We make packing-line equipment and sell it through dealers to small and medium packing halls. Customers ask for a collaborative palletizing robot arm, on its pedestal and with a vacuum gripper, to relieve people who stack cartons by hand.

1. Volume is 1,500 a year. It is a middle-priced product: cost matters, but downtime costs dealers more.
2. It carries 25 kg at the tool face, gripper included, at a reach of 1,889 mm.
3. Cartons weigh up to 18 kg, measure at least 250 x 220 mm and are held from above.
4. It stacks six cartons a minute, each within 2 mm of its programmed place.
5. Two pallets, 1,219 x 1,016 mm and 150 mm high, lie with their long sides along a 600 mm wide floor strip, one on each side, centred up to 300 mm ahead of the arm. Every place must be reached, with 800 mm of cartons on each pallet.
6. Whatever stands on the floor stays within that strip and is fixed to concrete.
7. A pallet truck must bring the right-hand pallet back to the same line without measuring. Allow for a 1 kN shove.
8. People work beside it without a fence, to ISO 10218-1 and ISO/TS 15066.
9. If power fails, arm and carton stay up. When power returns, the arm knows its position.
10. The arm is sealed to IP67.
11. The complete product weighs under 300 kg.
12. Customers' own tools must fit: ISO 9409-1-50-4-M6.
13. Our separate controller cabinet feeds 200 V three-phase motors, with pulses up to 400 V, and gives 24 V and, for sensors, 7 V. The hall supplies air at 6 bar through a 10 mm hose.
14. Dealers work with hand tools. Wiring must be replaceable in sections, and any batteries without opening a joint.

## Design

**What the brief asks of the arm**

Stretched out level, 25 kg at 1.88 m asks 25 x 9.81 x 1.88 = 461 N m of the shoulder before the arm's own weight. That case sizes the joints, links and pedestal. The stack is 150 + 800 = 950 mm high, which sets the shoulder's height.

**1. Six hollow joints, with the forearm beside the upper arm**

A four-axis arm with parallel rods keeps cartons level by itself, but its rods close like scissors beside people. I take six rotary joints inside smooth links.

With upper arm and forearm in one plane, the two meet when the arm folds. Here the forearm lies in J1's plane and the upper arm stands to its side, with over 100 mm between them. J4 can turn the offset wrist away for a full fold.

The lengths are 950 mm from J2 to J3, 750 mm to J5 and 180 mm to the tool face, with 185 mm of wrist offset. Reach is √(1,880² + 185²) = 1,889 mm.

**2. A fixed pedestal that clears the stack**

The upper arm's foot reaches about 410 mm out from J1's axis, so it swings over the pallets. A 780 mm column puts J2 1,193 mm above the floor and the underside of that foot at 1,073 mm. A 600 mm column would put it at 893 mm, inside the stack. A lifting column would add a drive that 800 mm of cartons doesn't need.

Stiffness decides the column. In 203.2 mm square tube with 6.35 mm walls, J2's peak of 1,530 N m gives only 4.8 MPa and a tilt of 0.00018 rad, or 0.34 mm at full reach. A 150 x 5 mm tube would tilt three times as far.

**3. Torque at each axis**

Each joint is a bench-built cartridge: strain wave reducer with crossed roller bearing, frameless motor, brake and encoder.

| Axis | Payload asks | Rated / peak, N m |
|---|---|---|
| J1 | 89 kg m² brought to 80°/s in 0.5 s: 250 N m | 1,090 / 1,530 |
| J2 | 461 N m | 1,090 / 1,530 |
| J3 | 25 x 9.81 x 0.93 = 228 N m | 465 / 700 |
| J4 | 25 x 9.81 x 0.185 = 45 N m while the carton hangs below | 180 / 330 |
| J5 | little while the carton hangs below; rated torque holds 25 kg at 0.43 m | 105 / 200 |
| J6 | turning the carton | 55 / 100 |

The next smaller drive at J2 is rated 465 N m, and the payload alone would use it up. With the arm's weight, and 25 kg on top of the gripper, I estimate 1,080 N m at J2. It therefore accelerates there on torque above its rating.

J4 is sized by tilt, not torque. The payload tilts its bearing with about 200 N m, and I estimate 330 N m with the forearm and wrist. The size 25 bearing takes 258 N m and the size 32 takes 580.

**4. Feeling a person, and stopping**

Motor current shows a touch only through the reducer's friction. So a spoked steel torque sensor sits between each reducer and the neighbouring link, with two gauge channels that check each other.

Spring-applied brakes act on the fast shafts. At J2 that gives 9.5 x 160 = 1,520 N m, 1.4 times the estimated load. Two backup cells keep the encoders' turn counters awake.

**5. Links that are light where they move**

The five moving links are A356 sand castings, heat treated to T6. At 1,500 a year, patterns and cores pay; pressure dies hardly would. Walls go from 11 mm at the shoulder to 5 mm at forearm and wrist. J2's peak torque puts about 12 MPa into the upper arm's waist, so stiffness leads here too.

The base doesn't move and costs no torque, so it is ductile iron. Slanted openings give access to the joints. Six moulded PC-ABS covers close them on foam gaskets, squeezed from 2 to 1.25 mm. Steel sleeves under the cover screws set that squeeze.

**6. Wires through the joints, air outside**

A jacketed cable wouldn't bear the twist, so loose PTFE wires and thin screened pairs run through a guide tube in each hollow joint. Steel plates and brackets hold the ties apart, which keeps the twist at the ends of travel between 770 and 1,100 degrees a metre.

The trunk is four harnesses, parted by plugs behind the shoulder, elbow and wrist covers. The power connector's phase module is rated 500 V and 16 A, against 400 V and a peak of 7.8 x 1,530 / 1,090 = 10.9 A. The air hose stays outside in six clips, where it can be changed without opening the arm.

**7. A gripper in two circuits**

Eight 80 mm bellows cups form two vacuum circuits, both centred on the flange. The inner four cover 166 x 188 mm, so the smallest carton needs only them. At 170 N a cup they hold 680 N, against 177 N for 18 kg.

The suction valves are normally open, so a loss of 24 V doesn't drop the carton. The plates' outer rims are rounded, because people can meet them.

**Making**

- Base and moving links: cast, machined at their seats, painted.
- Motor housings: gravity die cast, then turned and drilled.
- Shafts, sensors, guide tubes, tool flange and gripper stem: turned.
- Covers, motor caps and forearm band: injection moulded.
- Tie plates and brackets: blanked, the brackets then bent. Other sheet metal pieces: laser cut. Gaskets: die cut.
- Pedestal: cut plates and sawn tube, welded. The top plate is faced and drilled only afterwards, because welding pulls it.
- Manifold: milled from plate.
- Bought: reducers, motors, brakes, bearings, seals, connectors, cells, ejector and cups.

**Assembly and service**

1. Build each drive on the bench.
2. Fit J2, the battery tray and J3 into the upper arm; add shoulder, J1 and base.
3. Fit the connector panel and base harness, and close the base from below.
4. Bolt this lower arm to the anchored pedestal.
5. Add the elbow, the upper arm's harness and J4. Tie and plug the forearm's harness, slide the forearm over it, and clamp it with eight slanted screws under the elastic band.
6. Add J5, wrist and J6, then the wrist's harness and the tool flange.
7. Fit caps and covers, test for leaks, set zero on the marks, and mount gripper and hose.

The cells are changed behind the cover at the upper arm's foot. Each has its own plug, so one keeps the count while the other is out.

**Check against the brief**

1. Volume: met by the processes chosen. Price: not costed; that and the time each repair takes must be worked out before release.
2. 25 kg at 1,889 mm: reach met; J2's torque is to be tested. By estimate it keeps 1% of its rating even with the gripper on top of the 25 kg.
3. Cartons: met. The gripper's pieces add up to under 6 kg, which leaves 19 kg. If J1 stops on its brake alone, the carton tilts the cups with 28 N m, and the inner four hold 40 N m. Their grip on leaky board is to be tested.
4. Six a minute: missed until the scanners of point 8 have their places, and then to be tested. Two 130° swings of J1 take 3.3 s of the 10 s, plus ramps, while nobody is near. At a quarter of that speed, where the carton still carries 2.3 J, they take 13 s, so six a minute is missed while anyone is near. Before release it must be agreed whether the slower pace will do. Within 2 mm: to be tested; the column takes 0.34 mm.
5. Pallets: height met, with 123 mm between stack and arm. The farthest small carton lies 1,440 mm out, and the arm reaches 1,550 mm even at deck height. The places nearest the pedestal, those near the air hose's limits, and the hose's loop beside the stack, are to be tested.
6. Floor strip: met, 529 mm with the cables. J2's peak torque, tipping diagonally, pulls 1,530 x √(1/0.752² + 1/0.95²) = 2,600 N on one anchor; what the hall's concrete allows there has to be worked out.
7. Pallet line: missed until the guide stands further out, and then to be tested. Floor plate and guide make a 70 mm high stop, 52 mm inside the strip's edge; a 1 kN shove at its top pulls at most 3.2 kN on one M8 screw. The face of a 19 mm wide guide would stand 3.5 mm behind the plate's edge, and a pallet set down against it could catch that edge. So the guide is a 31.75 mm wide bar, which stands 2.9 mm ahead of it. But a pallet against it lies 52 mm inside the strip, so guide and floor plate must reach that much further out.
8. Work beside people: missed at full speed, and at a quarter of it too. At 80°/s and 1,440 mm out, an 18 kg carton moves at 2.0 m/s and carries 36 J, far more than ISO/TS 15066 allows in a contact. At a quarter, 24 kg of carton and gripper against a 40 kg chest still bring 15 x 0.5² / 2 = 1.9 J, over the chest's 1.6 J. So the slow speed must be lower, and contact forces are to be tested there. Laser scanners must slow the arm while anyone is near, which costs pace. From the strip they can't see behind a full stack, so places for them off the floor must be found; until then the controller must keep the arm below a quarter of its speed.
9. Power failure: for the arm, brakes hold by calculation; the cells' life is to be tested. For the carton it is missed, because it hangs only while the air supply lasts. The compressor may stop too, and the ejector's open valves would soon empty a tank. So the controller cabinet must store enough power for the arm to set its carton down slowly. How much has to be worked out, and that the hall's air lasts until then is to be tested.
10. IP67: to be tested. Hoods like the power connector's are commonly only IP65, so one rated IP67 must be specified.
11. Mass: met, about 260 kg.
12. Tool flange: met. Pitch circle, M6 threads and 31.5 mm bore match. The flange is 104 mm across where the standard has 63 mm, and a tool that centres on the rim wouldn't fit that, so its last 6 mm step down to 63 mm. The dowel hole is reamed to 6.01 mm, because H7 allows no more than 6.012 mm. The 6 mm dowels are bought to h8, at most 6 mm, so the gripper's slides in.
13. Supplies: met where they enter, by the connector ratings above and 10 bar air fittings. The motors' smaller plug pairs inside the arm are to be tested at J2's current; if their ratings don't cover that and 400 V, larger ones must replace them.
14. Service: met for the batteries and three of the four harnesses, though the forearm's means taking the forearm off. Missed for the base's harness: the 135 kg arm must come off its pedestal, which takes a hoist as well as hand tools. The base needs a sealed hatch to J1's lower tie, plug and earth screw; its size has to be worked out.

**Weak spots**

- J1's bearing takes 1,490 N m of tilt, a little less than J2's peak. So the controller limits J2 to 1,400 N m when the arm is stretched out. The arm's weight to the side adds about 170 N m at right angles, which makes √(1,400² + 170²) = 1,410 N m. J2's brake could bring up to √(1,520² + 170²) = 1,530 N m, so it must be weaker or the bearing stronger.
- There are no hard stops; monitored limits protect the wires. ISO 10218-1 isn't shown yet: these limits, and the controller's speed and stop functions, must be proven safety-rated.
- Near the ends of travel the air hose bends and twists more than is usual. Hose and wires need a life test. A burst could drop the carton, so the controller must bar positions beyond the hose maker's limits; which pallet places that leaves in reach has to be worked out.
- Taller stacks need a taller column.

The model that follows has neither the base's hatch nor the scanners yet. Both hold up its release, and so do the guide's place, the slow speed, J1's bearing, the cabinet's stored power and the air hose's limits.

design.py (build123d, millimetres) builds the pieces and their assembly, and ends with product, the parts list, where each made piece names the folder of its shop programs. Its other words: bodies: what moves as one, the first standing still; joins: how the copies of a body hold; joints: a tree, each at 0 in the pose drawn; couples: gears, screws, belts and cables; order: each copy with the way it comes from, and how far; show: about six seconds of the product at work; stands: false if it is held, hung or bolted down; mounted: what a wall, door or bench holds; yearly: how many are made in a year; spec: the ratings, loads, sizes and flows of such a product; drives: what moves each axis; tools: tool points with their payload; unit: two parts of one bought reducer or screw; harnesses: wires and cables with their ends, holds and runs, cut to length. Part 1 of 4:

FILE: design.py
"""Six-axis collaborative palletizing arm, 25 kg at 1,889 mm, on its pedestal, with a vacuum gripper."""

import functools
import math
from collections import defaultdict, namedtuple

from build123d import *


# ---- Axes
SHOULDER_HEIGHT = 370  # mounting face to J2
UPPER_ARM = 950  # J2 to J3
FOREARM = 750  # J3 to J5
WRIST_OFFSET = 185  # J4 to J6
FLANGE_REACH = 180  # J5 to the tool face
POSE = {"J1": 56, "J2": 2, "J3": -14, "J4": 0, "J5": -78, "J6": 33}  # from upper arm upright, forearm and flange level
TRAVEL = {"J1": 180, "J2": 180, "J3": 270, "J4": 190, "J5": 180, "J6": 225}  # each way
SPEED = {"J1": 80, "J2": 80, "J3": 120, "J4": 180, "J5": 180, "J6": 180}

# ---- Screws and fits
PITCH = {2.5: 0.45, 3: 0.5, 4: 0.7, 5: 0.8, 6: 1, 8: 1.25, 10: 1.5, 12: 1.75, 16: 1.5, 9.73: 0.907, 13.16: 1.337}
CLEAR = {2.5: 2.9, 3: 3.4, 4: 4.5, 5: 5.5, 6: 6.6, 8: 9, 10: 11, 12: 13.5, 16: 18}
COUNTERBORE = {3: 6.5, 4: 8, 5: 9.5, 6: 11, 8: 14.5, 10: 17.5}
G18, G14 = 9.73, 13.16  # pipe threads G1/8 and G1/4, ISO 228
PLAY = 0.04  # off a spigot that centres
PILOT_PLAY = 0.12  # off a spigot in a milled bore
FLAT_PLAY = 0.3  # off two flats that only drive, beside a round that centres
GRIP = 0.02  # interference of a dowel or a bearing
SLIP = 0.1  # over a dowel, in the piece that lifts off
LEAD_IN = 0.5
SHEET = 1.52
TICK = (3.175, 0.7, 6)  # zero mark, engraved in the edge of a seam: cutter, depth, length

# ---- Links. In each link X lies along J2, J3 and J5, Y along the link, and the XY plane is its plane of symmetry.
SEAM = 1  # gap between two links
BASE_HEIGHT = 129
J2_SEAM, J3_SEAM, J4_SEAM, J5_SEAM, J6_SEAM = 180, 110, 136, 86, 147
# A row is a section through the inner outline, the widest line and the outer outline, each as (x, y, length of its blend);
# then the width and, where the back is fuller than an ellipse, its fullness.
ELLIPSE = math.sqrt(0.5)
SKIN = {
    "shoulder": (
        ((120, -190, 0), (0, -190, 0), (-120, -190, 0), 240),
        ((120, -120, 14), (0, 0, 10), (-120, 92, 20), 240),
        ((150, -120, 3), (24, 0, 6), (-15, 120, 55), 240, 1.2),
        ((164, -120, 3), (44, 0, 6), (100, 120, 35), 240),
        ((J2_SEAM, -120, 0), (J2_SEAM, 0, 0), (J2_SEAM, 120, 0), 240)),
    "upper arm": (
        ((J2_SEAM + SEAM, 120, 0), (J2_SEAM + SEAM, 0, 0), (J2_SEAM + SEAM, -120, 0), 240),
        ((204, 120, 14), (297, 0, 40), (426, -120, 128), 240),
        ((221, 560, 240), (286, 530, 240), (351, 500, 260), 138),
        ((208, 862, 44), (284, UPPER_ARM, 40), (374, 1038, 88), 176),
        ((J3_SEAM + SEAM, 862, 0), (J3_SEAM + SEAM, UPPER_ARM, 0), (J3_SEAM + SEAM, 1038, 0), 176)),
    "elbow": (
        ((J3_SEAM, 88, 0), (J3_SEAM, 0, 0), (J3_SEAM, -88, 0), 176),
        ((80, 88, 12), (0, 0, 20), (-86, -88, 62), 176),
        ((78, J4_SEAM - SEAM, 0), (0, J4_SEAM - SEAM, 0), (-78, J4_SEAM - SEAM, 0), 156)),
    "forearm": (
        ((77, J4_SEAM, 0), (0, J4_SEAM, 0), (-77, J4_SEAM, 0), 154),
        ((60, 400, 170), (0, 400, 170), (-60, 400, 170), 120),
        ((63, 686, 17), (0, FOREARM, 30), (-72, 814, 62), 128),
        ((J5_SEAM - SEAM, 686, 0), (J5_SEAM - SEAM, FOREARM, 0), (J5_SEAM - SEAM, 814, 0), 128)),
    "wrist": (
        ((J5_SEAM, 64, 0), (J5_SEAM, 0, 0), (J5_SEAM, -64, 0), 128),
        ((124, 66, 18), (WRIST_OFFSET, 0, 35), (263, -75, 74), 146),
        ((129, 120, 0), (WRIST_OFFSET, 120, 0), (241, 120, 0), 112)),
}
WALL = {"shoulder": 11, "upper arm": 8.5, "elbow": 7.5, "forearm": 5, "wrist": 5}
RIM = {"shoulder": 12.5, "upper arm": 10, "elbow": 9, "forearm": 8, "wrist": 8}  # the ledge round each opening
RIM_DEPTH = 7

# ---- Covers: the link, two points of the slanted joint face, the screws (along it from its middle, to each side), and the sprue's place along it
Cover = namedtuple("Cover", "link start end screws sprue")
COVERS = {
    "Shoulder": Cover("shoulder", (116, 120), (-120, -116), ((-119, 73), (0, 111), (119, 73)), -145),
    "Arm foot": Cover("upper arm", (309, -120), (391, 165), ((-139, 0), (-80, 88), (50, 74), (132, 0)), 120),
    "Arm head": Cover("upper arm", (364, 815), (280, 1038), ((-68, 43), (25, 71), (110, 0)), -90),
    "Elbow": Cover("elbow", (-80, 88), (-6, -88), ((-50, 41), (52, 62)), -68),
    "Forearm": Cover("forearm", (0, 814), (-66, 655), ((-61, 39), (22, 42)), 65),
    "Wrist": Cover("wrist", (118, -66), (248, 62), ((-80, 0), (0, 62), (80, 0)), -68),
}
COVER_WALL = 3
COVER_LAND = 0.6  # a cover's rim ends square, where its slope would run out to a feather edge
SPRUE = 4  # its stub stays inside a cover, clipped level with the rim and clear of the gasket
GASKET, FOAM = 1.25, 2  # a cover's closed-cell gasket, as fitted and as cut
SQUEEZED, RUBBER = 0.8, 1  # the same for a rubber gasket between two metal faces
SLEEVE_D, SLEEVE_GRIP, SLEEVE_FLANGE = 8, 0.05, (9.6, 1)  # a steel sleeve under each screw stands on the rim: it takes the screw's load and sets the gasket's squeeze
SLEEVE_BORE = 5  # each screw floats 0.5, for the scatter of the moulding
COVER_SCREW, COVER_THREAD = 4, 8
THREAD_MOUTH = 4.3  # a countersink leads the screw in
WELL_D, WELL_FLOOR, WELL_WALL = 10, 3, 2
WELL_NOTCH = 7  # opens the forearm cover's wells outward, where they would leave a feather edge
BOSS_D, BOSS_DEPTH = 13, 14
DRAFT = 1

# ---- Drives
DRIVE_SIZES = dict(
    size=(50, 40, 32, 25, 20),  # frame size of the strain wave reducer
    back=(50, 40, 25, 25, 20),  # the size whose rear bearing, brake, encoder ring and cap it takes
    ratio=(160, 120, 100, 100, 100),
    rated=(1090, 465, 180, 105, 55),  # N m at the joint: motor torque x ratio x 0.75, within the reducer's average limit
    peak=(1530, 700, 330, 200, 100),
    flange_d=(214, 160, 142, 110, 92),
    flange_t=(18, 14, 11, 10, 10),
    body_d=(176, 128, 112, 87, 72),
    front=(32, 27, 24, 20, 18),  # the flange's seat to the output face
    rear=(38, 36, 28, 24, 22),  # the flange's seat to the reducer's back
    output_d=(148, 108, 94, 74, 60),  # its crossed roller bearing takes a tilt of 1490, 850, 580, 258 and 187 N m
    pilot_d=(84, 66, 54, 42, 32),
    wave_d=(70, 55, 45, 35, 26),
    nose_d=(80, 64, 45, 42, 34),
    bore_d=(60, 46, 29, 29, 21),
    case_ring=((198, 16, 8, 50), (147, 12, 6, 35), (130, 12, 6, 30), (101, 12, 5, 30), (84, 12, 3, 25)),  # pitch circle, count, thread, length
    hub_ring=((110, 12, 10, 30), (84, 12, 8, 25), (72, 12, 6, 20), (56, 8, 5, 16), (42, 8, 4, 16)),
    link_ring=((180, 12, 8, 35), (135, 12, 6, 25), (118, 8, 6, 20), (89, 12, 4, 20), (72, 8, 4, 16)),
    nose_ring=((70, 6, 5, 12), (55, 6, 4, 12), (35.5, 6, 3, 10), (35.5, 6, 3, 10), (27.5, 6, 3, 10)),
    brake_ring=((128, 3, 5, 25), (102, 3, 4, 20), (73, 3, 3, 16), (73, 3, 3, 16), (62, 3, 3, 16)),
    bench_screw=((6, 30), (4, 20), (4, 16), (3, 16), (3, 16)),  # two hold the motor housing on the reducer until it is in the link
    dowel=(6, 6, 6, 4, 4),
    case_web=(18, 12, 12, 10, 9),  # inner flange of the link that houses the drive
    link_web=(18, 12, 18, 11, 8),  # inner flange of the link on the torque sensor
    sensor_d=(200, 150, 130, 100, 80),
    sensor_t=(26, 20, 16, 14, 12),
    sink=(15, 10, 6, 5, 4),  # of the sensor in its link
    hub_d=(136, 104, 87, 69, 54),
    window_d=(160, 120, 99, 79, 62),
    spoke=(2.5, 2, 2, 1.5, 1.2),  # at its waist
    seal=((200, 220, 8), (150, 165, 7), (130, 145, 7), (100, 115, 6), (80, 100, 6)),
    housing_t=(14, 7, 7, 7, 7),
    housing_d=(182, 134, 118, 92, 77),
    barrel_d=(160, 124, 91, 91, 76),
    step_t=(15.5, 15.5, 5, 15.5, 15.5),  # the housing's shoulder between these two diameters
    stator_d=(150, 115, 85, 85, 70),
    gap_d=(116, 87, 63, 63, 51),
    rotor_bore=(98, 74, 52, 52, 42),
    stack=(30, 30, 23, 13, 10),
    winding=(7.5, 6.5, 5.5, 5.5, 5),
    slots=(36, 24, 18, 18, 18),
    motor_nm=(10.8, 5.2, 2.4, 1.4, 0.75),
    amps=(7.8, 4.2, 2.6, 1.5, 0.9),
    awg=(16, 20, 22, 24, 24),
    bearing=((90, 115, 13), (70, 90, 10), (50, 65, 7), (50, 65, 7), (40, 52, 7)),
    brake_d=(140, 114, 82, 82, 72),
    brake_t=(20, 18, 14, 14, 14),
    brake_nm=(9.5, 5.5, 2, 2, 1),  # 1.4 times or more what weight and payload drive back, and within the joint's peak
    pole_pairs=(64, 64, 32, 32, 32),  # of the encoder ring's outer track; its nonius track has one fewer
    encoder_d=((68, 87), (57, 87), (28, 46), (28, 46), (28, 46)),
    amplifier_y=(36, 28, 28, 20, 17),  # torque board and tie bracket, from the axis
    bracket=("Long", "Middle", "Long", "Wrist", "Short"),
    mast=(None, "Wide", None, None, "Tall"),  # a bracket in the place of the tie plate, which takes the rear tie out along the axis
    strap_at=((56, 22), (44, 27), (35.5, 10.5), (-20, 29), None),  # the earth strap's screw on the brake; beyond J6 there are only 24 V
    cap_y=(54, 48, 32, 32, 27.5),
    cap_edge=(14, 8, 8, 8, 6),
    tube_d=(53.975, 41.275, 25.4, 25.4, 19.05),
    reducer_grams=((10200, 2800, 620), (4700, 1150, 400), (2650, 700, 330), (1400, 400, 130), (930, 260, 75)),  # case, output, wave generator
    motor_grams=((1052, 790, 707), (659, 400, 430), (337, 168, 190), (164, 168, 120), (89, 103, 72)),  # stack, windings, rotor
    brake_grams=((1150, 190), (700, 115), (290, 50), (290, 50), (200, 35)),
)
Ring = namedtuple("Ring", "pcd count m length")
NOSE = 6.5  # of the wave generator behind the reducer, and the rotor shaft's flange on it
AIR_GAP, MAGNET_OVERHANG, STATOR_RIM = 0.6, 2, 2
WAVE_WASHER = 1.5  # as fitted
BRAKE_RIM = 2.5  # a recess in the motor housing's back centres the brake, and the encoder's reader on it
BRAKE_FLOAT = 0.8  # the shaft's tail and its flats start this far ahead of the brake disc, which slides on them to be clamped on both faces
RING_SET = 0.5  # the shaft ends this far under the encoder ring, which is set from the brake's back
ENCODER_RING, RING_GAP, RING_SPIGOT = 2, 1.5, 4  # its thickness, its running gap over the brake, and its spigot in the shaft
POLE, TRACK_PITCH, READER_INSET = 2, 4, 8  # width of a pole, distance of the two tracks, and the reader chip inboard of its board's screws
SPOKES = 8
GAUGED, GAUGE_T = (45, 135, 225, 315), 1.2  # the spokes that carry a half bridge; two opposite ones make a channel, in which tilt and side loads cancel
CROSSED = GAUGED[2:]  # these are excited the other way round, so that torque raises one tap of a channel and lowers the other
TUBE_WALL = 1.5
CAP_WALL = 2
BOARD_POST, TIE_POST, CAP_POST, BATTERY_POST = 5, 10, 25, 30  # standoffs
TOOTHED, STRAP_INSET = (3.2, 6, 0.4), 8  # the washer under each earth screw, and the strap's screw on a sensor, from its bore
BOARD, BOARD_HOLE = 1.6, 2.7
ENCODER_BOARD = (38, 19, 6, 15, -3.3)  # length, width, corner, half the pitch of its screws, its middle from their line
SMALL_BOARD = (38, 16, 5, 15.5)
LEAD_ANGLE, LEAD_GROOVE = -25, 9.525  # where the motor's and the brake's leads leave
TONGUE, TONGUE_HEAD, TIE_AT, PLATE_TIE = 5, 9, 8, 6  # a tie's neck, the head that keeps it on, and its place on a bracket and on a plate
BRACKETS = {"Long": (24, 48, 16), "Middle": (24, TIE_AT, TONGUE), "Short": (13, TIE_AT, TONGUE),
            "Wrist": (13, 54, 16), "Wide": (41, 64, 18), "Tall": (24, 82, 18)}  # reach, the tie's place, width at the bend
MAST_SLOT = 22  # in a motor cap, for the mast and the trunk
TAPE, PLATE_TAPE, BRACKET_TAPE = 0.5, 17, 11  # wear tape between a tongue and the wires: thickness and lengths


class Drive:
    """One column of DRIVE_SIZES, with its levels along the axis: z = 0 is the end of the link on the sensor, +z runs toward the motor."""

    def __init__(self, column):
        for name, row in DRIVE_SIZES.items():
            setattr(self, name, Ring(*row[column]) if name.endswith("_ring") else row[column])
        self.z_sensor = self.sensor_t - self.sink
        self.z_output = self.z_sensor + 1
        self.z_flange = self.z_output + self.front
        self.z_web = self.z_flange + self.housing_t
        self.z_back = self.z_flange + self.rear
        self.z_nose = self.z_back + NOSE
        self.z_stack = self.z_nose + 4
        self.z_step = self.z_back + 1 + self.step_t
        self.z_leads = self.z_stack + self.stack + self.winding / 2
        self.z_bearing = self.z_stack + self.stack + self.winding + 2.5
        self.z_brake = self.z_bearing + self.bearing[2] + WAVE_WASHER
        self.z_flats = self.z_brake - BRAKE_FLOAT
        self.z_encoder = self.z_brake + self.brake_t
        self.z_rim = self.z_brake + BRAKE_RIM
        self.z_skirt = self.z_rim + 0.5
        self.z_ring = self.z_encoder + RING_GAP
        self.z_tail = self.z_ring - RING_SET
        self.z_mouth = self.z_ring + ENCODER_RING + 0.5
        self.z_cap = self.z_encoder + CAP_POST + CAP_WALL
        self.z_hub_heads = self.hub_ring.m + 0.5 - self.sink
        self.z_brake_heads = self.z_encoder - self.brake_ring.m - 0.5
        self.z_rim_heads = self.z_sensor - self.link_ring.m - 0.5
        self.z_link_web = -self.sink - self.link_web
        self.tail_d = self.bearing[0] - 1
        self.tail_bore = self.nose_ring.pcd + COUNTERBORE[self.nose_ring.m]
        self.flats = self.tail_d - 2
        self.reader_x = round(self.pole_pairs * POLE / math.pi - TRACK_PITCH / 2 + READER_INSET, 1)
        self.tube_seat = round(self.tube_d - 1)
        self.bench_ring = Ring(self.case_ring.pcd, 2, *self.bench_screw)


DRIVES = LARGE, MEDIUM, ROLL, SMALL, LEAST = [Drive(column) for column in range(5)]

# ---- Joints: the drive, the link that houses it with its place there, and the link on its sensor with its place there
Joint = namedtuple("Joint", "drive case_link case output_link output")
JOINTS = {
    "J1": Joint(LARGE, "shoulder", Plane((0, BASE_HEIGHT - SHOULDER_HEIGHT, 0), (-1, 0, -1), (0, 1, 0)), "base", Plane.XY.offset(BASE_HEIGHT)),
    "J2": Joint(LARGE, "upper arm", Plane((J2_SEAM, 0, 0), (0, 1, 1), (1, 0, 0)), "shoulder", Plane((J2_SEAM, 0, 0), (0, 0, 1), (1, 0, 0))),
    "J3": Joint(MEDIUM, "upper arm", Plane((J3_SEAM, UPPER_ARM, 0), (0, -1, 0), (1, 0, 0)), "elbow", Plane((J3_SEAM, 0, 0), (0, 0, 1), (1, 0, 0))),
    "J4": Joint(ROLL, "elbow", Plane((0, J4_SEAM, 0), (1, 0, 0), (0, -1, 0)), "forearm", Plane((0, J4_SEAM, 0), (1, 0, 0), (0, -1, 0))),
    "J5": Joint(SMALL, "forearm", Plane((J5_SEAM, FOREARM, 0), (0, -1, 0), (-1, 0, 0)), "wrist", Plane((J5_SEAM, 0, 0), (0, 0, -1), (-1, 0, 0))),
    "J6": Joint(LEAST, "wrist", Plane((WRIST_OFFSET, J6_SEAM, 0), (-1, 0, 0), (0, -1, 0)), "flange", Plane((0, J6_SEAM, 0), (1, 0, 0), (0, -1, 0))),
}
# The side of a joint's zero mark in its two links. The marks give the motor's turn count back, and the encoder the angle within that turn
MARKS = {"J1": ((0, 0, -1), (0, 1, 0)), "J3": ((0, 1, 0), (0, 0, 1)), **dict.fromkeys(("J2", "J4", "J5", "J6"), ((0, 0, 1), (0, 0, 1)))}

# ---- Rings that carry the outer seals of J1 and J6: outline from the link down, spigot, bore
# A dowel, with its size and its distance from the axis, clocks each ring and its zero mark on the link
SealRing = namedtuple("SealRing", "outline spigot_d bore_d dowel dowel_x")
SEAL_RINGS = {
    "J1": SealRing(((240, 51), (239, 36), (235, 18), (228, SEAM)), 226, 216, 3, 116.5),
    "J6": SealRing(((112, 27), (107, SEAM)), 101, 94, 2.5, 53.3),
}
SPIGOT = 4

# ---- The forearm's root: slanted screws under an elastic band clamp its dowelled seat on the rim of J4's sensor
BAND_L, BAND_T, NECK_D = 53, 3, (149, 142)
BAND_STRETCH = 1.2  # its bore is this much under the neck, so that it seals the screws
ROOT_SLANT, ROOT_GRIP, ROOT_THREAD, ROOT_WELL = 28, 12, 9.5, 45  # a straight driver clears the forearm; lengths along the screw
ROOT_POCKET = 11.113  # one cutter wide
ROOT_SPOT, ROOT_SPOT_DEPTH = 6.6, 1.8  # a spot face in the sensor starts each drill square
ROOT_BORE, ROOT_DEPTH = (110, 131), 58  # the cored cone behind its inner flange

# ---- Base
FOOT_D, FOOT_SQUARE, FOOT_T = 290, 238, 28
BASE_D, BASE_WALL = 224, 16
BASE_LID_D, BASE_LID_T, BASE_RECESS = 216, 3.04, 8.5  # closes the foot from below
BASE_LID_RING = Ring(204, 8, 4, 10)
FOOT_RING = Ring(258, 4, 12, 45)
BOLT_POCKET, POCKET_FLARE, POCKET_FLOOR = 31, 25, 24  # the scallop round each bolt, as cast
BOLT_FACE, BOLT_SEAT = 28, 22  # the spot face in its floor
DATUM, DATUM_X, DATUM_Z = (100, 16, 3.175), 116.5, 21  # machined locating face on the foot's right side
TERMINAL, TERMINAL_FACE = Plane((68.5, -138, 92), (0, 1, 0), (1, 0, 0)), 20  # outside earth terminal on the connector box
TERMINAL_THREAD, TERMINAL_BOSS = 10, (14, 17)  # its thread is blind, in a boss inside the wall: diameter, and depth under the spot face
FOOT_DOWEL, FOOT_DOWELS = 8, [(-111, 50), (111, 50)]
BOX_W, BOX_H, BOX_Z, BOX_REACH, BOX_WALL = 140, 112, 64, 155, 13  # connector box on the base's back
PANEL_T = 4.76
PANEL_SCREWS = [(x, y) for x in (-63, 0, 63) for y in (-49, 49)]
POWER_AT, SIGNAL_AT, FEEDBACK_AT, EARTH_AT = (0, -16), (42, 27), (-38, 27), (2, 27)
EARTH_STUD, STUD_FLANGE, STUD_WASHER = (4, 8), (8, 1), (4.3, 8, 0.5)  # welded on the panel's back, which stays shut there
POWER_CUTOUT, POWER_FLANGE, POWER_PITCH = (65, 35), (93, 43), (83, 32)  # heavy-duty bulkhead housing, size 10B
POWER_SOCKET_H, POWER_HOOD_H, GLAND_Z, GLAND_REACH = 28, 45, 24, 58  # side-entry hood
LATCH_H = 12
# Housing and hood each take a frame of three slots: a double module for the motors' phases, and a single one for the 24 V brakes
Module = namedtuple("Module", "middle slots columns rows pitch volts amps")  # its middle is in slots from the frame's
POWER_MODULES = {"phases": Module(-0.5, 2, 4, 5, (6.5, 6), 500, 16), "brakes": Module(1, 1, 3, 4, (4, 6), 250, 10)}
MODULE_SLOT, MODULE_GAP, MODULE_W = 14.7, 0.1, 34
FRAME_BACK, MODULE_BACK = 6, 10  # behind the housing's flange
FRAME_EARTH, FRAME_EARTH_X = (7, 12), 27  # the terminal of a leading earth contact at each end of the frame
M12_NOSE, M12_TAIL, M12_PLUG = 4, 15, 40  # IEC 61076-2-101
M12_KNEE, M12_BOOT = 20, 30  # the angled plug

# ---- Tool flange, ISO 9409-1-50-4-M6
TOOL_D = 104
TOOL_RIM = (62.98, 6)  # the step at its face, 63 h8, on which a tool can centre: diameter and length
TOOL_FLOOR, TOOL_THREAD = 14, 8.5  # the tool's holes are blind
TOOL_WELL_D, TOOL_WELL = 42, 5  # room for the wires' bend
TOOL_FACE = J6_SEAM - FLANGE_REACH
TOOL_RING = Ring(50, 4, 6, 20)
TOOL_PILOT, TOOL_PILOT_DEPTH, TOOL_DOWEL = 31.5, 6, 6
TOOL_SOCKET = Plane((3 - TOOL_D / 2, 0, -15), (0, 1, 0), (-1, 0, 0))
SOCKET_HEADER = (12, 7)  # behind the socket's thread: its plug stands free in the flange's hollow
SOCKET_WAY = 30  # drilled through to the well

# ---- Status light, in the shoulder cover's own coordinates: its outline along and above the joint face
LIGHT_OUTLINE = ((71, 88), (71, 99.5), (20, 150.5), (-4, 136.5), (-4, 122), (37, 122))
LIGHT_T, LIGHT_BEND, LIGHT_X, LIGHT_BOARD_Z, LIGHT_PILOT = 10, 28, 17, 119, 1.8
LIGHT_ROOM = (0.2, 0.6)  # in its slot, along and across: the sheet's thickness scatters, and the adhesive fills and seals the gap

# ---- Backup cells in the foot of the upper arm: X across the arm, Y along it, from J2
BATTERY = Plane((J2_SEAM + LARGE.z_step + BATTERY_POST, 0, 0), (0, 0, -1), (1, 0, 0))
BATTERY_POSTS = [(-18, 85), (18, 85)]
CELL_D, CELL_L, CELL_X, CELL_Y = 17, 45, 9, 96
CELL_NEST = 10  # width of the window that a cell lies in
CELL_Z = math.sqrt(CELL_D ** 2 - CELL_NEST ** 2) / 2
CELL_PAD, PAD_SQUEEZE = (30, 18, 3), 0.8
CELL_STOP = (26, 5, 3)  # keeps the plus ends off the plate
CLAMP_W, CLAMP_Y, CLAMP_SCREW_X, CLAMP_HOLE = 20, 116, 29, 3.8
BATTERY_T = 3.04  # thick enough to tap
BATTERY_BOARD_AT = (49, 92)
BATTERY_TIE_X, BATTERY_PLATE_TOP = -26, 146

# ---- Steel shelf on four posts, in the place of J1's cap: it guards the encoder, and carries the shoulder's plug pairs between two ties
SHELF = Plane(JOINTS["J1"].case.from_local_coords((0, 0, LARGE.z_encoder + CAP_POST)), (1, 0, 0), (0, 1, 0))
SHELF_HALF, SHELF_CORNER, SHELF_TIE, SHELF_T = (46, 61), 14, 71, 3.04
SHELF_POSTS = 135  # the angle of its second pair of posts on the brake

# ---- Pedestal
FLOOR_PLATE, FLOOR_CORNER = (490, 940, 19.05), 12
FLOOR_PLATE_Y = 300  # its middle, ahead of J1
ANCHORS = [(side * x, y) for side in (-1, 1) for x, y in ((215, -140), (188, 335))]
COLUMN, COLUMN_WALL, COLUMN_H = 203.2, 6.35, 780  # the upper arm's foot swings over a pallet with 900 mm of cartons
TOP_PLATE, TOP_CORNER = (300, 25.4), 20
LANE_W, LANE_DEPTH = 244, 1.4  # milled flat across the top plate after welding, for the robot's foot
GUSSET = (60, 180, 9.53)
PEDESTAL = FLOOR_PLATE[2] + COLUMN_H + TOP_PLATE[1] - LANE_DEPTH
GUIDE = (31.75, 50.8, 440)  # pallet guide along the right edge; its face stands ahead of the floor plate's
GUIDE_AT, GUIDE_SCREWS = (232, 540), (-180, 0, 180)

# ---- Gripper: z = 0 is the tool face
GRIPPER = (330, 190, 25)  # length, width, corner radius
MOUNT_PLATE, MOUNT_CORNER = (280, 136, 6.35), 14
STEM_H, STEM_D, STEM_FOOT_D, STEM_TOP, STEM_FOOT, STEM_BORE = 60, 74, 100, 13, 8, 63
STEM_RING = Ring(87, 4, 6, 25)
MANIFOLD_T, GALLERY_DEPTH, GALLERY_W = 15, 8, 6.35
GRIPPER_EDGE, MOUNT_EDGE = 5, 3  # every rim that can meet a person is rounded
CUP_PLATE_T = 9.53
CUP_D, CUP_X, CUP_Y = 80, (-129, -43, 43, 129), 54  # the pitch leaves the lips room to spread on a carton
GRIPPER_SCREWS = [(x, y) for x in (-140, -70, 0, 70, 140) for y in (-81, 81)] + [(-150, 0), (150, 0)]
PORT_X = 105
BYPASS_Y, CROSSING_X = 69, 58  # where the outer gallery passes the inner cups, and where the inner one passes the stem
EJECTOR, EJECTOR_X, EJECTOR_SCREWS = (70, 90, 32), -100, [(-12, 0), (27, 0)]
AIR_PORT, AIR_THREAD, AIR_FITTING = Plane((8, -30, EJECTOR[2])), 8, 22  # the ejector's inlet
ELBOW_REACH, ELBOW_H, ELBOW_TURN = 21, 24, 45
ELBOW_HEXAGON = 15  # stands above the mounting plate, for the spanner

# ---- Air hose, outside the arm: each clip's link, its screw's place on that link, the side that it is on, and the way that the hose runs there
AIR_HOSE, CLIP_H, CLIP_REACH, CLIP_T, CLIP_W = 10, 7.3, 13, 1.8, 12
HOSE_CLIPS = (("upper arm", (290, 220), 1, 90), ("upper arm", (286, 450), 1, 90), ("upper arm", (285, 680), 1, 90),
              ("forearm", (0, 480), -1, 90), ("wrist", (WRIST_OFFSET, 80), -1, -90))
FOOT_CLIP = (-130, -138)  # at the corner of the pedestal's top plate, so that the swinging loop hangs clear of its edge
PAD_D, PAD_H, PAD_SCREW = 14, 4, 5  # a cast pad under each clip

UP = (Align.CENTER, Align.CENTER, Align.MIN)
DOWN = (Align.CENTER, Align.CENTER, Align.MAX)


# ---- Features
def circle(ring, start=None):
    """The places of a ring of screws; as a rule they straddle the X axis, where the dowel stands."""
    start = 180 / ring.count if start is None else start
    turns = [math.radians(start + 360 * k / ring.count) for k in range(ring.count)]
    return [(ring.pcd / 2 * math.cos(t), ring.pcd / 2 * math.sin(t)) for t in turns]


def chamfered(profile):
    """A profile of (diameter, z) or (diameter, z, chamfer) as plain (radius, z) corners."""
    corners, points = [Vector(p[0] / 2, p[1]) for p in profile], []
    for k, (p, here) in enumerate(zip(profile, corners)):
        sides = (corners[k - 1], corners[(k + 1) % len(corners)])
        points += [here + (side - here).normalized() * p[2] for side in sides] if len(p) > 2 else [here]
    return [(p.X, p.Y) for p in points]


def half_section(profile, plane=Plane.XY):
    """The sketch that a turned shape about the plane's Z axis is revolved from."""
    return Face(Wire.make_polygon([plane.from_local_coords((r, 0, z)) for r, z in chamfered(profile)]))


def sleeve(inner, outer, low, high, edge=0.3):
    return [(inner, low, edge), (outer, low, edge), (outer, high, edge), (inner, high, edge)]


def axis_of(plane):
    return Axis(plane.origin, plane.z_dir)


def holes(points, d, start, end, plane=Plane.XY):
    """Drills the part in hand from one level of the plane to another."""
    with Locations(plane.offset(min(start, end))), Locations(*points):
        Cylinder(d / 2, abs(end - start), align=UP, mode=Mode.SUBTRACT)


def tap_drill(m):
    return round(m - PITCH[m] + 0.001, 1)


def tapped(points, m, start, end, plane=Plane.XY):
    """Blind threads, drilled three pitches deeper."""
    holes(points, m, start, end, plane)
    holes(points, tap_drill(m), end, end + math.copysign(3 * PITCH[m], end - start), plane)


def tick_at(outside, side):
    """Where the cutter stands for a zero mark, on that side of a round edge."""
    return Vector(side) * (outside / 2 + TICK[0] / 2 - TICK[1])


def tick(outside, side, z, way, plane=Plane.XY):
    holes([tick_at(outside, side)], TICK[0], z - way, z + way * TICK[2], plane)


# ---- The links' skin
def inset(line, across, wall):
    """The corners of an outline, moved by the wall toward the outline across from it."""
    ways = [(b - a).normalized() for a, b in zip(line, line[1:])]
    normals = [Vector(-way.Y, way.X) for way in (ways[0], *ways, ways[-1])]
    inward = wall * math.copysign(1, normals[0].dot(across[0] - line[0]))
    moved = [p + (m + n) * (inward / (1 + m.dot(n))) for p, m, n in zip(line, normals, normals[1:])]
    for end in (0, -1):
        moved[end] = line[end] + (across[end] - line[end]).normalized() * wall
    return moved


def blend_end(here, there):
    """The section at which a row's blend runs out toward the next row."""
    rib = []
    for (p, v, blend), (q, w, _) in zip(here, there):
        t = blend / (q - p).length
        weight = v * (1 - t) + w * t
        rib.append(((p * v * (1 - t) + q * w * t) / weight, weight))
    return rib


@functools.cache
def skin(link, wall=0.0):
    """A link's outer body, lofted straight from row to row and blended round each; with a wall, the room inside it."""
    rows = SKIN[link]
    inner, widest, outer = ([Vector(row[k][:2]) for row in rows] for k in range(3))
    turns = [0, *(math.radians((b - a).get_angle(c - b)) / 2 for a, b, c in zip(widest, widest[1:], widest[2:])), 0]
    sections = []
    for row, i, s, o, turn in zip(rows, inset(inner, outer, wall), widest, inset(outer, inner, wall), turns):
        rise, full = Vector(0, 0, row[3] / 2 - wall), row[4] if len(row) > 4 else ELLIPSE
        crotch, back = row[0][2] + wall * math.tan(turn), row[2][2] - wall * math.tan(turn)
        sections.append([(i, 1, crotch), (i + rise, ELLIPSE, crotch), (s + rise, 1, row[1][2]), (o + rise, full, back), (o, 1, back)])
    spans = [[blend_end(a, b), blend_end(b, a)] for a, b in zip(sections, sections[1:])]
    for a, b, c, turn in zip(sections, sections[1:], sections[2:], turns[1:]):
        spans.append([blend_end(b, a), [(p, w * math.cos(turn)) for p, w, _ in b], blend_end(b, c)])
    quarters = [[rib[k:k + 3] for rib in span] for span in spans for k in (0, 2)]
    faces = [Face.make_bezier_surface([[p for p, _ in rib] for rib in q], [[w for _, w in rib] for rib in q]) for q in quarters]
    faces += [face.mirror(Plane.XY) for face in faces]
    for i, o in ((end[0][0], end[4][0]) for end in (sections[0], sections[-1])):
        faces.append(Face(Wire.make_circle((o - i).length / 2, Plane((i + o) / 2, o - i, (o - i).cross(Vector(0, 0, 1))))))
    return Solid(Shell(faces))


def cover_plane(name):
    """The joint face under a cover; its Z points out of the link."""
    start, end = Vector(COVERS[name].start), Vector(COVERS[name].end)
    return Plane((start + end) / 2, end - start, (end - start).cross(Vector(0, 0, 1)))


def cover_screws(name):
    return sorted({(u, side * v) for u, v in COVERS[name].screws for side in (-1, 1)})


def beyond(name, level=0.0):
    """All that lies outside a level over a cover's joint face."""
    length = math.dist(COVERS[name].start, COVERS[name].end) + 90
    return cover_plane(name).location * Solid.make_box(length, 300, 200, Plane((-length / 2, -150, level)))


def rim_outline(name, wall=0.0):
    """The link's section at a cover's joint face, as one smooth curve in that face."""
    plane = cover_plane(name)
    cap = plane.location.inverse() * (skin(COVERS[name].link, wall) & beyond(name))
    rim = cap.faces().filter_by(Plane.XY).sort_by(Axis.Z)[0].outer_wire()
    return Wire(Edge.make_spline([rim @ (k / 48) for k in range(48)], periodic=True))


def opening(name):
    """The way into a link, round the screw bosses."""
    with BuildSketch() as way_in:
        add(Face(rim_outline(name, RIM[COVERS[name].link])))
        with Locations(*cover_screws(name)):
            Circle(BOSS_D / 2 - 0.5, mode=Mode.SUBTRACT)
    return way_in.sketch


def case_seat(name):
    """The bores, from the mouth inward, of the link that houses a drive: seal or seal ring, reducer, inner flange."""
    d = JOINTS[name].drive
    if name in SEAL_RINGS:
        mouth, z, depth = SEAL_RINGS[name].spigot_d, SEAL_RINGS[name].outline[0][1], SPIGOT + 0.5
    else:
        mouth, z, depth = d.seal[1], SEAM, d.seal[2] + 0.5
    return [(mouth, z, z + depth), (d.flange_d + 1, z + depth, d.z_web), (d.housing_d, d.z_web, d.z_web + d.case_web)]


def sensor_seat(d):
    """The same in the link that holds the torque sensor."""
    return [(d.sensor_d, 0, -d.sink), (d.window_d, -d.sink, d.z_link_web)]


Seat = namedtuple("Seat", "name plane bores ring dowel mark")


def mark_side(name, output):
    """The side of a zero mark, in the coordinates of the joint's case or output."""
    plane = JOINTS[name].output if output else JOINTS[name].case
    return plane.to_local_coords(plane.origin + Vector(MARKS[name][output]))


def seats(link):
    """A link's machined ends."""
    found = [Seat(name, j.case, case_seat(name), j.drive.case_ring, j.drive.dowel, None if name in SEAL_RINGS else mark_side(name, False))
             for name, j in JOINTS.items() if j.case_link == link]
    return found + [Seat(name, j.output, sensor_seat(j.drive), j.drive.link_ring, j.drive.dowel, mark_side(name, True)) for name, j in JOINTS.items() if j.output_link == link]


def is_root(seat):
    return seat.ring is ROLL.link_ring


def seat_profile(bores):
    """What is bored out of a seat, with a lead-in at its mouth."""
    d, mouth, floor = bores[0]
    steps = [(d, z) for d, *levels in bores for z in levels]
    return [(0, mouth), (d + 2 * LEAD_IN, mouth), (d, mouth + math.copysign(LEAD_IN, floor - mouth)), *steps[1:], (0, steps[-1][1])]


def end_diameter(link, seat):
    mouth = seat.plane.from_local_coords((0, 0, seat.bores[0][1]))
    return min((SKIN[link][0], SKIN[link][-1]), key=lambda row: (Vector(row[1][:2]) - mouth).length)[3]


def mark_diameter(link, seat):
    return NECK_D[0] if is_root(seat) else end_diameter(link, seat)


@functools.cache
def pad_planes(link):
    """The top of each hose clip's pad; Y runs along the hose."""
    planes = []
    for _, at, side, heading in (clip for clip in HOSE_CLIPS if clip[0] == link):
        rise = max(point.Z for point, _ in skin(link).find_intersection_points(Axis(Vector(at) + Vector(0.1, 0.1), (0, 0, 1))))
        along, out = Vector(1, 0).rotate(Axis.Z, heading), Vector(0, 0, side)
        planes.append(Plane((*at, side * round(rise + PAD_H)), along.cross(out), out))
    return planes


def pads(link):
    return [plane.location * Solid.make_cone(PAD_D / 2 + 2, PAD_D / 2, PAD_H + 3, Plane.XY.offset(-PAD_H - 3)) for plane in pad_planes(link)]


def link_room(link):
    """The cored hollow of a link: it stops at the inner flanges, and under the rims with their bosses."""
    with BuildPart() as room:
        add(skin(link, WALL[link]))
        for seat in seats(link):
            mouth, back = seat.bores[0][1], seat.bores[-1][2]
            holes([(0, 0)], end_diameter(link, seat) + 2, mouth - math.copysign(2, back - mouth), back, seat.plane)
            if is_root(seat):
                collar = [(ROOT_BORE[0], back), (ROOT_BORE[1], 8 - ROOT_DEPTH), (ROOT_BORE[1], -ROOT_DEPTH), (NECK_D[0], -ROOT_DEPTH), (NECK_D[0], back)]
                revolve(half_section(collar, seat.plane), axis_of(seat.plane), mode=Mode.SUBTRACT)
        for name in (name for name, cover in COVERS.items() if cover.link == link):
            add(beyond(name, -RIM_DEPTH), mode=Mode.SUBTRACT)
            holes(cover_screws(name), BOSS_D, 0, -BOSS_DEPTH, cover_plane(name))
    return room.part


def make_link(link):
    covers = {name: cover_plane(name).location * opening(name) for name, cover in COVERS.items() if cover.link == link}
    room, bosses = link_room(link), pads(link)
    with BuildPart() as casting:
        add([skin(link), *bosses])
        add(room, mode=Mode.SUBTRACT)
        for plane in pad_planes(link):
            holes([(0, 0)], PAD_SCREW, 0, -PAD_H - WALL[link] - 3, plane)
        for name, way_in in covers.items():
            add(beyond(name), mode=Mode.SUBTRACT)
            extrude(way_in, amount=RIM_DEPTH + 0.5, dir=-cover_plane(name).z_dir, mode=Mode.SUBTRACT)
            tapped(cover_screws(name), COVER_SCREW, 0, -COVER_THREAD, cover_plane(name))
            with Locations(cover_plane(name)), Locations(*cover_screws(name)):
                Cone(THREAD_MOUTH / 2 - 1.5, THREAD_MOUTH / 2 + 1.5, 3, mode=Mode.SUBTRACT)
        for seat in seats(link):
            revolve(half_section(seat_profile(seat.bores), seat.plane), axis_of(seat.plane), mode=Mode.SUBTRACT)
            (_, mouth, _), (_, face, back) = seat.bores[0], seat.bores[-1]
            inward = math.copysign(1, back - face)
            holes([(seat.ring.pcd / 2, 0)], seat.dowel + SLIP, face, face + inward * (seat.dowel + 1), seat.plane)
            if not is_root(seat):
                holes(circle(seat.ring), seat.ring.m, face, back, seat.plane)
            if seat.mark is None:
                ring = SEAL_RINGS[seat.name]
                holes([(ring.dowel_x, 0)], ring.dowel + SLIP, mouth, mouth + ring.dowel + 1, seat.plane)
            else:
                tick(mark_diameter(link, seat), seat.mark, mouth, inward, seat.plane)
    return casting.part


def make_shoulder():
    return make_link("shoulder")


def make_upper_arm():
    return make_link("upper arm")


def make_elbow():
    return make_link("elbow")


def root_screws():
    """Where each slanted screw crosses the sensor's face, in J4's coordinates; Z points to its head, Y outward."""
    slanted = Plane((ROLL.link_ring.pcd / 2, 0, -ROLL.sink), (0, 1, 0), Vector(0, 0, -1).rotate(Axis.Y, -ROOT_SLANT))
    return [Plane(Rot(0, 0, math.degrees(math.atan2(y, x))) * slanted.location) for x, y in circle(ROLL.link_ring)]


def band_profile(thickness, stretch=0):
    return [(NECK_D[0] - stretch, 0), (NECK_D[1] - stretch, -BAND_L), (NECK_D[1] + 2 * thickness, -BAND_L), (NECK_D[0] + 2 * thickness, 0)]


def make_forearm():
    casting, root = make_link("forearm"), JOINTS["J4"].output
    with BuildPart() as forearm:
        add(casting)
        revolve(half_section(band_profile(2 * BAND_T), root), axis_of(root), mode=Mode.SUBTRACT)
        for screw in (Plane(root.location * plane.location) for plane in root_screws()):
            holes([(0, 0)], CLEAR[ROLL.link_ring.m], -2, ROOT_GRIP, screw)
            with BuildSketch(screw.offset(ROOT_GRIP)):  # the head's pocket opens outward
                SlotCenterPoint((0, ROOT_POCKET), (0, 0), ROOT_POCKET)
            extrude(amount=ROOT_WELL - ROOT_GRIP, mode=Mode.SUBTRACT)
    return forearm.part


def make_wrist():
    return make_link("wrist")


# ---- Covers and gaskets: z = 0 is the link's joint face
def drafted_pins(points, d, level):
    """Takes round pins out of the part in hand, from a level up, widening with the mould's draft."""
    with Locations(*[(x, y, level) for x, y in points]):
        Cone(d / 2, d / 2 + 150 * math.tan(math.radians(DRAFT)), 150, align=UP, mode=Mode.SUBTRACT)


def well_notches(name):
    """From each well's floor to the nearest point of the rim."""
    rim = rim_outline(name)
    with BuildSketch(Plane.XY.offset(GASKET + WELL_FLOOR)) as notches:
        for screw in cover_screws(name):
            SlotCenterPoint(tuple(rim.closest_points(Vector(screw))[0])[:2], screw, WELL_NOTCH)
    return notches.sketch


def cover_outside(name):
    """A cover before it is hollowed, with its screw wells."""
    with BuildPart() as dome:
        add(cover_plane(name).location.inverse() * (skin(COVERS[name].link) & beyond(name, GASKET + COVER_LAND)))
        extrude(dome.faces().filter_by(Plane.XY).sort_by(Axis.Z)[0], amount=COVER_LAND, dir=(0, 0, -1))
        drafted_pins(cover_screws(name), WELL_D, GASKET + WELL_FLOOR)
        if name == "Forearm":
            extrude(well_notches(name), amount=WELL_D, taper=-DRAFT, mode=Mode.SUBTRACT)
    return dome.part


def cover_inside(name):
    """The hollow under a cover, round its bosses and the sprue's stub."""
    with BuildPart() as room:
        add(cover_plane(name).location.inverse() * (skin(COVERS[name].link, COVER_WALL) & beyond(name, -GASKET)))
        drafted_pins(cover_screws(name), WELL_D + 2 * WELL_WALL, -2 * GASKET)
        drafted_pins([(COVERS[name].sprue, 0)], SPRUE, -2 * GASKET)
        if name == "Shoulder":
            drafted_pins(light_screws(), 4.6, LIGHT_BOARD_Z)
    return room.part


def light_screws():
    return [(LIGHT_X, side * SMALL_BOARD[3]) for side in (-1, 1)]


def light_slot():
    (right, low), (left, _) = LIGHT_OUTLINE[0], LIGHT_OUTLINE[3]
    with BuildPart() as slot:
        with BuildSketch(Plane(((left + right) / 2, 0, low))):
            Rectangle(right - left + LIGHT_ROOM[0], LIGHT_T + LIGHT_ROOM[1])
        extrude(amount=80)
    return slot.part


def make_cover(name):
    outside, inside, slot = cover_outside(name), cover_inside(name), light_slot()
    with BuildPart() as cover:
        add(outside)
        add(inside, mode=Mode.SUBTRACT)
        holes(cover_screws(name), SLEEVE_D, 0, GASKET + WELL_FLOOR)
        if name == "Shoulder":
            add(slot, mode=Mode.SUBTRACT)
            holes(light_screws(), LIGHT_PILOT, LIGHT_BOARD_Z, LIGHT_BOARD_Z + 9)
    return cover.part


def make_cover_sleeve():
    bore, shank, (flange, t), floor = SLEEVE_BORE, SLEEVE_D + SLEEVE_GRIP, SLEEVE_FLANGE, GASKET + WELL_FLOOR
    return make_turned([(bore, 0), (shank, 0, 0.2), (shank, floor), (flange, floor), (flange, floor + t, 0.1), (bore, floor + t)])


def make_gasket(name):
    rim, way_in = rim_outline(name, 0.4), opening(name)
    with BuildPart() as gasket:
        with BuildSketch():
            add(Face(rim))
            add(way_in, mode=Mode.SUBTRACT)
        extrude(amount=FOAM, dir=(0, 0, 1))
        holes(cover_screws(name), SLEEVE_D, 0, FOAM)
    return gasket.part


def make_light_guide():
    with BuildPart() as guide:
        with BuildSketch():
            Polygon(*LIGHT_OUTLINE, align=None)
            fillet(vertices().sort_by(Axis.Y)[-1], LIGHT_BEND)
        extrude(amount=LIGHT_T)
    return guide.part


# ---- The drive's made pieces, in the joint's coordinates
def sensor_profile(d):
    bore, spigot, top = d.tube_seat + PLAY, d.pilot_d - PLAY, d.z_output + 2.5
    return [(bore, -d.sink, LEAD_IN), (d.sensor_d - PILOT_PLAY, -d.sink, 1), (d.sensor_d - PILOT_PLAY, d.z_sensor, LEAD_IN), (d.hub_d - 1, d.z_sensor), (d.hub_d - 3, d.z_output),
            (spigot, d.z_output), (spigot, top, LEAD_IN), (bore, top, 0.3)]


def sensor_windows(d):
    """The arcs between the spokes: radius, width, and the angles of each one's end centres."""
    radius, width = (d.window_d + d.hub_d) / 4, (d.window_d - d.hub_d) / 2
    margin = math.degrees(math.asin((d.spoke + width) / 2 / radius))
    return radius, width, [(360 * k / SPOKES + margin, 360 * (k + 1) / SPOKES - margin) for k in range(SPOKES)]


def sensor_posts(d, side):
    return [(x, side * d.amplifier_y) for x in (-SMALL_BOARD[3], SMALL_BOARD[3])]


def strap_point(d):
    """The earth strap's screw on the sensor, whose rim is screwed to a bare seat in its link."""
    return d.tube_seat / 2 + STRAP_INSET, 0

def make_torque_sensor(d):
    radius, width, arcs = sensor_windows(d)
    with BuildPart() as sensor:
        revolve(half_section(sensor_profile(d)), Axis.Z)
        with BuildSketch(Plane.XY.offset(-d.sink)):
            for start, end in arcs:
                SlotArc(Edge.make_circle(radius, start_angle=start, end_angle=end), width)
        extrude(amount=d.sensor_t + 1, dir=(0, 0, 1), mode=Mode.SUBTRACT)
        holes(circle(d.hub_ring), CLEAR[d.hub_ring.m], -d.sink, d.z_output)
        holes(circle(d.hub_ring), COUNTERBORE[d.hub_ring.m], -d.sink, d.z_hub_heads)
        if d is LEAST:  # the tool flange is screwed on from outside
            holes(circle(d.link_ring), d.link_ring.m, -d.sink, d.z_sensor)
        elif d is ROLL:  # and so is the forearm
            for screw in root_screws():
                holes([(0, 0)], ROOT_SPOT, ROOT_SPOT_DEPTH, -ROOT_SPOT_DEPTH, screw)
                tapped([(0, 0)], d.link_ring.m, -ROOT_SPOT_DEPTH, -ROOT_THREAD, screw)
        else:
            holes(circle(d.link_ring), CLEAR[d.link_ring.m], -d.sink, d.z_sensor)
            holes(circle(d.link_ring), COUNTERBORE[d.link_ring.m], d.z_rim_heads, d.z_sensor)
        holes([(d.link_ring.pcd / 2, 0)], d.dowel - GRIP, -d.sink, d.z_sensor)
        tapped(sensor_posts(d, 1) + sensor_posts(d, -1), 2.5, -d.sink, 7.5 - d.sink)
        if d.strap_at:
            tapped([strap_point(d)], 3, -d.sink, 7.5 - d.sink)
    return sensor.part


def housing_profile(d):
    stator, windings, stack_end = d.stator_d + 0.05, d.stator_d - STATOR_RIM, d.z_stack + d.stack
    pilot, seat = d.housing_d - PILOT_PLAY, d.bearing[1] + 0.02
    reducer = d.body_d + PILOT_PLAY  # the housing floats until the rear bearing has centred it; only then are its bench screws tightened
    return [(reducer, d.z_flange, LEAD_IN), (d.flange_d, d.z_flange, LEAD_IN), (d.flange_d, d.z_web, LEAD_IN), (pilot, d.z_web), (pilot, d.z_step),
            (d.barrel_d, d.z_step + (2 if pilot - d.barrel_d < 4 else 0)), (d.barrel_d, d.z_rim, LEAD_IN), (d.brake_d + PLAY, d.z_rim, LEAD_IN),
            (d.brake_d + PLAY, d.z_brake), (seat, d.z_brake, LEAD_IN), (seat, d.z_bearing),
            (windings, d.z_bearing), (windings, stack_end), (stator, stack_end), (stator, d.z_back + 1, LEAD_IN), (reducer, d.z_back + 1)]


def lead_groove(d):
    """Where the motor's leads leave the housing; they lie in this groove while the drive passes its link's inner flange."""
    return circle(Ring(d.stator_d + 3, 1, 0, 0), LEAD_ANGLE)[0]


def battery_posts():
    return [tuple(JOINTS["J2"].case.to_local_coords(BATTERY.from_local_coords(p)))[:2] for p in BATTERY_POSTS]


def make_motor_housing(d):
    with BuildPart() as housing:
        revolve(half_section(housing_profile(d)), Axis.Z)
        holes(circle(d.case_ring), CLEAR[d.case_ring.m], d.z_flange, d.z_web)
        holes(circle(d.bench_ring), d.bench_ring.m, d.z_flange, d.z_web)
        holes([(d.case_ring.pcd / 2, 0)], d.dowel - GRIP, d.z_flange, d.z_web)
        holes(circle(d.brake_ring), d.brake_ring.m, d.z_bearing, d.z_brake)
        holes([lead_groove(d)], LEAD_GROOVE, d.z_leads - 1.5, d.z_rim)
        if d is LARGE:
            tapped(battery_posts(), 4, d.z_step, d.z_step - 9.5)
    return housing.part


def shaft_profile(d):
    inside, collar, front = d.tail_bore, d.rotor_bore + 4, d.z_nose - 3
    seat, journal, shoulder = d.rotor_bore - 0.03, d.bearing[0] + GRIP, d.z_stack - MAGNET_OVERHANG
    return [(d.nose_d + PLAY, front, LEAD_IN), (collar, front, LEAD_IN), (collar, shoulder), (seat, shoulder), (seat, d.z_bearing, 0.3), (journal, d.z_bearing),
            (journal, d.z_flats - 1), (d.tail_d - PLAY, d.z_flats), (d.tail_d - PLAY, d.z_tail, 0.3), (inside, d.z_tail, 0.3),
            (inside, d.z_nose + NOSE), (d.bore_d, d.z_nose + NOSE), (d.bore_d, d.z_nose), (d.nose_d + PLAY, d.z_nose)]


def make_rotor_shaft(d):
    with BuildPart() as shaft:
        revolve(half_section(shaft_profile(d)), Axis.Z)
        holes(circle(d.nose_ring), CLEAR[d.nose_ring.m], d.z_nose, d.z_nose + NOSE)
        with Locations((0, 0, d.z_flats)), PolarLocations((d.flats - FLAT_PLAY) / 2, 2):  # flats drive the brake disc
            Box(5, d.tail_d, d.z_tail, align=(Align.MIN, Align.CENTER, Align.MIN), mode=Mode.SUBTRACT)
    return shaft.part


def tube_profile(d):
    bore, top = d.tube_d - 2 * TUBE_WALL, d.z_output + 2.5
    return [(bore, 1 - d.sink, 0.3), (d.tube_seat, 1 - d.sink, 0.3), (d.tube_seat, top), (d.tube_d, top), (d.tube_d, d.z_mouth), (bore, d.z_mouth, 0.8)]


def make_guide_tube(d):
    return make_turned(tube_profile(d))


def make_turned(profile):
    with BuildPart() as turned:
        revolve(half_section(profile), Axis.Z)
    return turned.part


def cap_posts(d):
    return [(0, -d.cap_y), (0, d.cap_y)]


def cap_height(d):
    return d.z_cap - d.z_skirt


def cap_body(d, wall=0):
    """The motor cap as a solid on z = 0; with a wall, the room in it."""
    radius, height = d.brake_d / 2 + CAP_WALL + 1.2 - wall, cap_height(d) - wall
    with BuildPart() as cup:
        Cone(radius, radius - height * math.tan(math.radians(DRAFT)), height, align=UP)
        fillet(cup.edges().sort_by(Axis.Z)[-1], d.cap_edge - wall)
    return cup.part


def cap_window(d):
    """The doorway in the cap's side that the harness leaves by."""
    with BuildPart() as window:
        with BuildSketch(Plane.YZ):
            Trapezoid(0.64 * d.brake_d, cap_height(d) - 5, 85, align=(Align.CENTER, Align.MIN))
            fillet(vertices().group_by(Axis.Y)[-1], 6)
        extrude(amount=d.brake_d / 2 + 8)
    return window.part


def cap_slot(d):
    """The way out for a mast and the trunk; it is open to the doorway, so that the cap comes off over them."""
    with BuildPart() as slot:
        with BuildSketch():
            SlotCenterPoint((d.brake_d / 4, 0), (0, 0), MAST_SLOT)
        extrude(amount=cap_height(d) + 1, taper=-DRAFT)
    return slot.part


def make_motor_cap(d):
    outside, room, window, slot = cap_body(d), cap_body(d, CAP_WALL), cap_window(d), cap_slot(d)
    with BuildPart() as cap:
        add(outside)
        add([room, window], mode=Mode.SUBTRACT)
        if d.mast:
            add(slot, mode=Mode.SUBTRACT)
        holes(cap_posts(d), CLEAR[3], cap_height(d) - CAP_WALL - 1, cap_height(d))
    return cap.part


def tie_plate_outline():
    reach, end = ENCODER_BOARD[3] + 4, PLATE_TIE + 3
    half = [(-4, -reach), (2, -reach), (4, 2 - reach), (4, -TONGUE / 2), (end, -TONGUE / 2), (end, -TONGUE_HEAD / 2), (end + 2.5, -TONGUE_HEAD / 2)]
    return half + [(x, -y) for x, y in reversed(half)]


def make_tie_plate():
    with BuildPart() as plate:
        with BuildSketch():
            Polygon(*tie_plate_outline(), align=None)
        extrude(amount=SHEET)
        holes([(0, -ENCODER_BOARD[3]), (0, ENCODER_BOARD[3])], CLEAR[2.5], 0, SHEET)
    return plate.part


def bracket_foot(kind):
    """Half of a tie bracket's foot, up to the start of its bend."""
    reach, _, stem = BRACKETS[kind]
    return [(SMALL_BOARD[3] + 4, -4), (SMALL_BOARD[3] + 4, 4), (TONGUE_HEAD, 4), (stem / 2, reach - 2 * SHEET - 2), (stem / 2, reach - 2 * SHEET)]


def bracket_tongue(kind):
    """Half of its tongue, from the end of the bend: width, and height over the sensor."""
    _, tie, stem = BRACKETS[kind]
    taper = [(stem / 2, 2 * SHEET + 4), (TONGUE / 2, tie - 6)] if stem > TONGUE else []
    return [(stem / 2, 2 * SHEET), *taper, (TONGUE / 2, tie + 3), (TONGUE_HEAD / 2, tie + 3), (TONGUE_HEAD / 2, tie + 5.5)]


def both_halves(half):
    return half + [(-x, y) for x, y in reversed(half)]


def make_tie_bracket(kind):
    reach = BRACKETS[kind][0]
    with BuildPart() as bracket:
        with BuildSketch():
            Polygon(*both_halves(bracket_foot(kind)), align=None)
        extrude(amount=SHEET)
        revolve(bracket.faces().sort_by(Axis.Y)[-1], Axis((0, reach - 2 * SHEET, 2 * SHEET), (1, 0, 0)), 90)
        with BuildSketch(Plane.XZ.offset(-reach)):
            Polygon(*both_halves(bracket_tongue(kind)), align=None)
        extrude(amount=SHEET)
        holes([(-SMALL_BOARD[3], 0), (SMALL_BOARD[3], 0)], CLEAR[2.5], 0, SHEET)
    return bracket.part


def brake_posts(d):
    """The threads for posts in a brake's back; the largest has a second pair, for the shelf."""
    return cap_posts(d) + (circle(Ring(2 * d.cap_y, 2, 3, 0), SHELF_POSTS) if d is LARGE else [])


def shelf_screws():
    return [tuple(SHELF.to_local_coords(JOINTS["J1"].case.from_local_coords(p)))[:2] for p in brake_posts(LARGE)]


def make_plug_shelf():
    (x, y), end = SHELF_HALF, SHELF_TIE + 3
    quarter = [(x - SHELF_CORNER, y), (x, y - SHELF_CORNER), (x, TONGUE_HEAD), (SHELF_TIE - 8, TONGUE / 2), (end, TONGUE / 2), (end, TONGUE_HEAD / 2), (end + SHELF_T, TONGUE_HEAD / 2)]
    with BuildPart() as shelf:
        with BuildSketch():
            Polygon(*both_halves([(u, -v) for u, v in quarter] + quarter[::-1]), align=None)
        extrude(amount=SHELF_T)
        holes(shelf_screws(), CLEAR[3], 0, SHELF_T)
    return shelf.part


def make_wear_tape(length):
    with BuildPart() as tape:
        Box(length, TONGUE + 1, TAPE, align=(Align.MAX, Align.CENTER, Align.MIN))
    return tape.part


def make_board(length, width, corner, screw, middle=0):
    with BuildPart() as board:
        with BuildSketch(Plane((0, middle, 0))):
            Rectangle(length, width)
            chamfer(vertices(), corner - 2)
        extrude(amount=BOARD)
        holes([(-screw, 0), (screw, 0)], BOARD_HOLE, 0, BOARD)
    return board.part


# ---- The drive's bought units
def make_reducer_case(d):
    front = d.z_flange - d.flange_t
    with BuildPart() as case:
        revolve(half_section([(d.output_d + 0.9, d.z_output + 2), (d.body_d, d.z_output + 2, 0.8), (d.body_d, front), (d.flange_d, front, 0.5), (d.flange_d, d.z_flange, 0.5),
                              (d.body_d, d.z_flange), (d.body_d, d.z_back, 0.8), (d.wave_d + 0.9, d.z_back), (d.wave_d + 0.9, d.z_flange - 2), (d.output_d + 0.9, d.z_flange - 2)]), Axis.Z)
        holes(circle(d.case_ring), CLEAR[d.case_ring.m], front, d.z_flange)
        holes(circle(d.bench_ring), CLEAR[d.bench_ring.m], front, d.z_flange)
    return case.part


def output_thread(d):
    return d.z_hub_heads + d.hub_ring.length + 2.5


def make_reducer_output(d):
    bore, back = d.wave_d + 0.9, d.z_flange - 2.3
    with BuildPart() as output:
        revolve(half_section([(d.pilot_d, d.z_output, 0.5), (d.output_d, d.z_output, 0.5), (d.output_d, back, 0.5), (bore, back), (bore, d.z_output + 3), (d.pilot_d, d.z_output + 3)]), Axis.Z)
        holes(circle(d.hub_ring), d.hub_ring.m, d.z_output, output_thread(d))
    return output.part


def make_wave_generator(d):
    front, shoulder = d.z_output + 4, d.z_back + 0.3
    with BuildPart() as wave:
        revolve(half_section([(d.bore_d, front, 0.5), (d.wave_d, front, 0.5), (d.wave_d, shoulder), (d.nose_d, shoulder), (d.nose_d, d.z_nose, 0.5), (d.bore_d, d.z_nose)]), Axis.Z)
        holes(circle(d.nose_ring), d.nose_ring.m, shoulder, d.z_nose)
    return wave.part


def make_stator(d):
    with BuildPart() as stator:
        revolve(half_section(sleeve(d.gap_d, d.stator_d, d.z_stack, d.z_stack + d.stack, 0.4)), Axis.Z)
        with Locations((0, 0, d.z_stack)), PolarLocations(d.gap_d / 2, d.slots):
            Box(2.4, 1.2, d.stack, align=UP, mode=Mode.SUBTRACT)  # slot mouths
    return stator.part


def make_windings(d):
    with BuildPart() as windings:
        for z in (d.z_stack - d.winding, d.z_stack + d.stack):
            revolve(half_section(sleeve(d.gap_d + 2.6, d.stator_d - 2 * STATOR_RIM, z, z + d.winding, 1)), Axis.Z)
    return windings.part
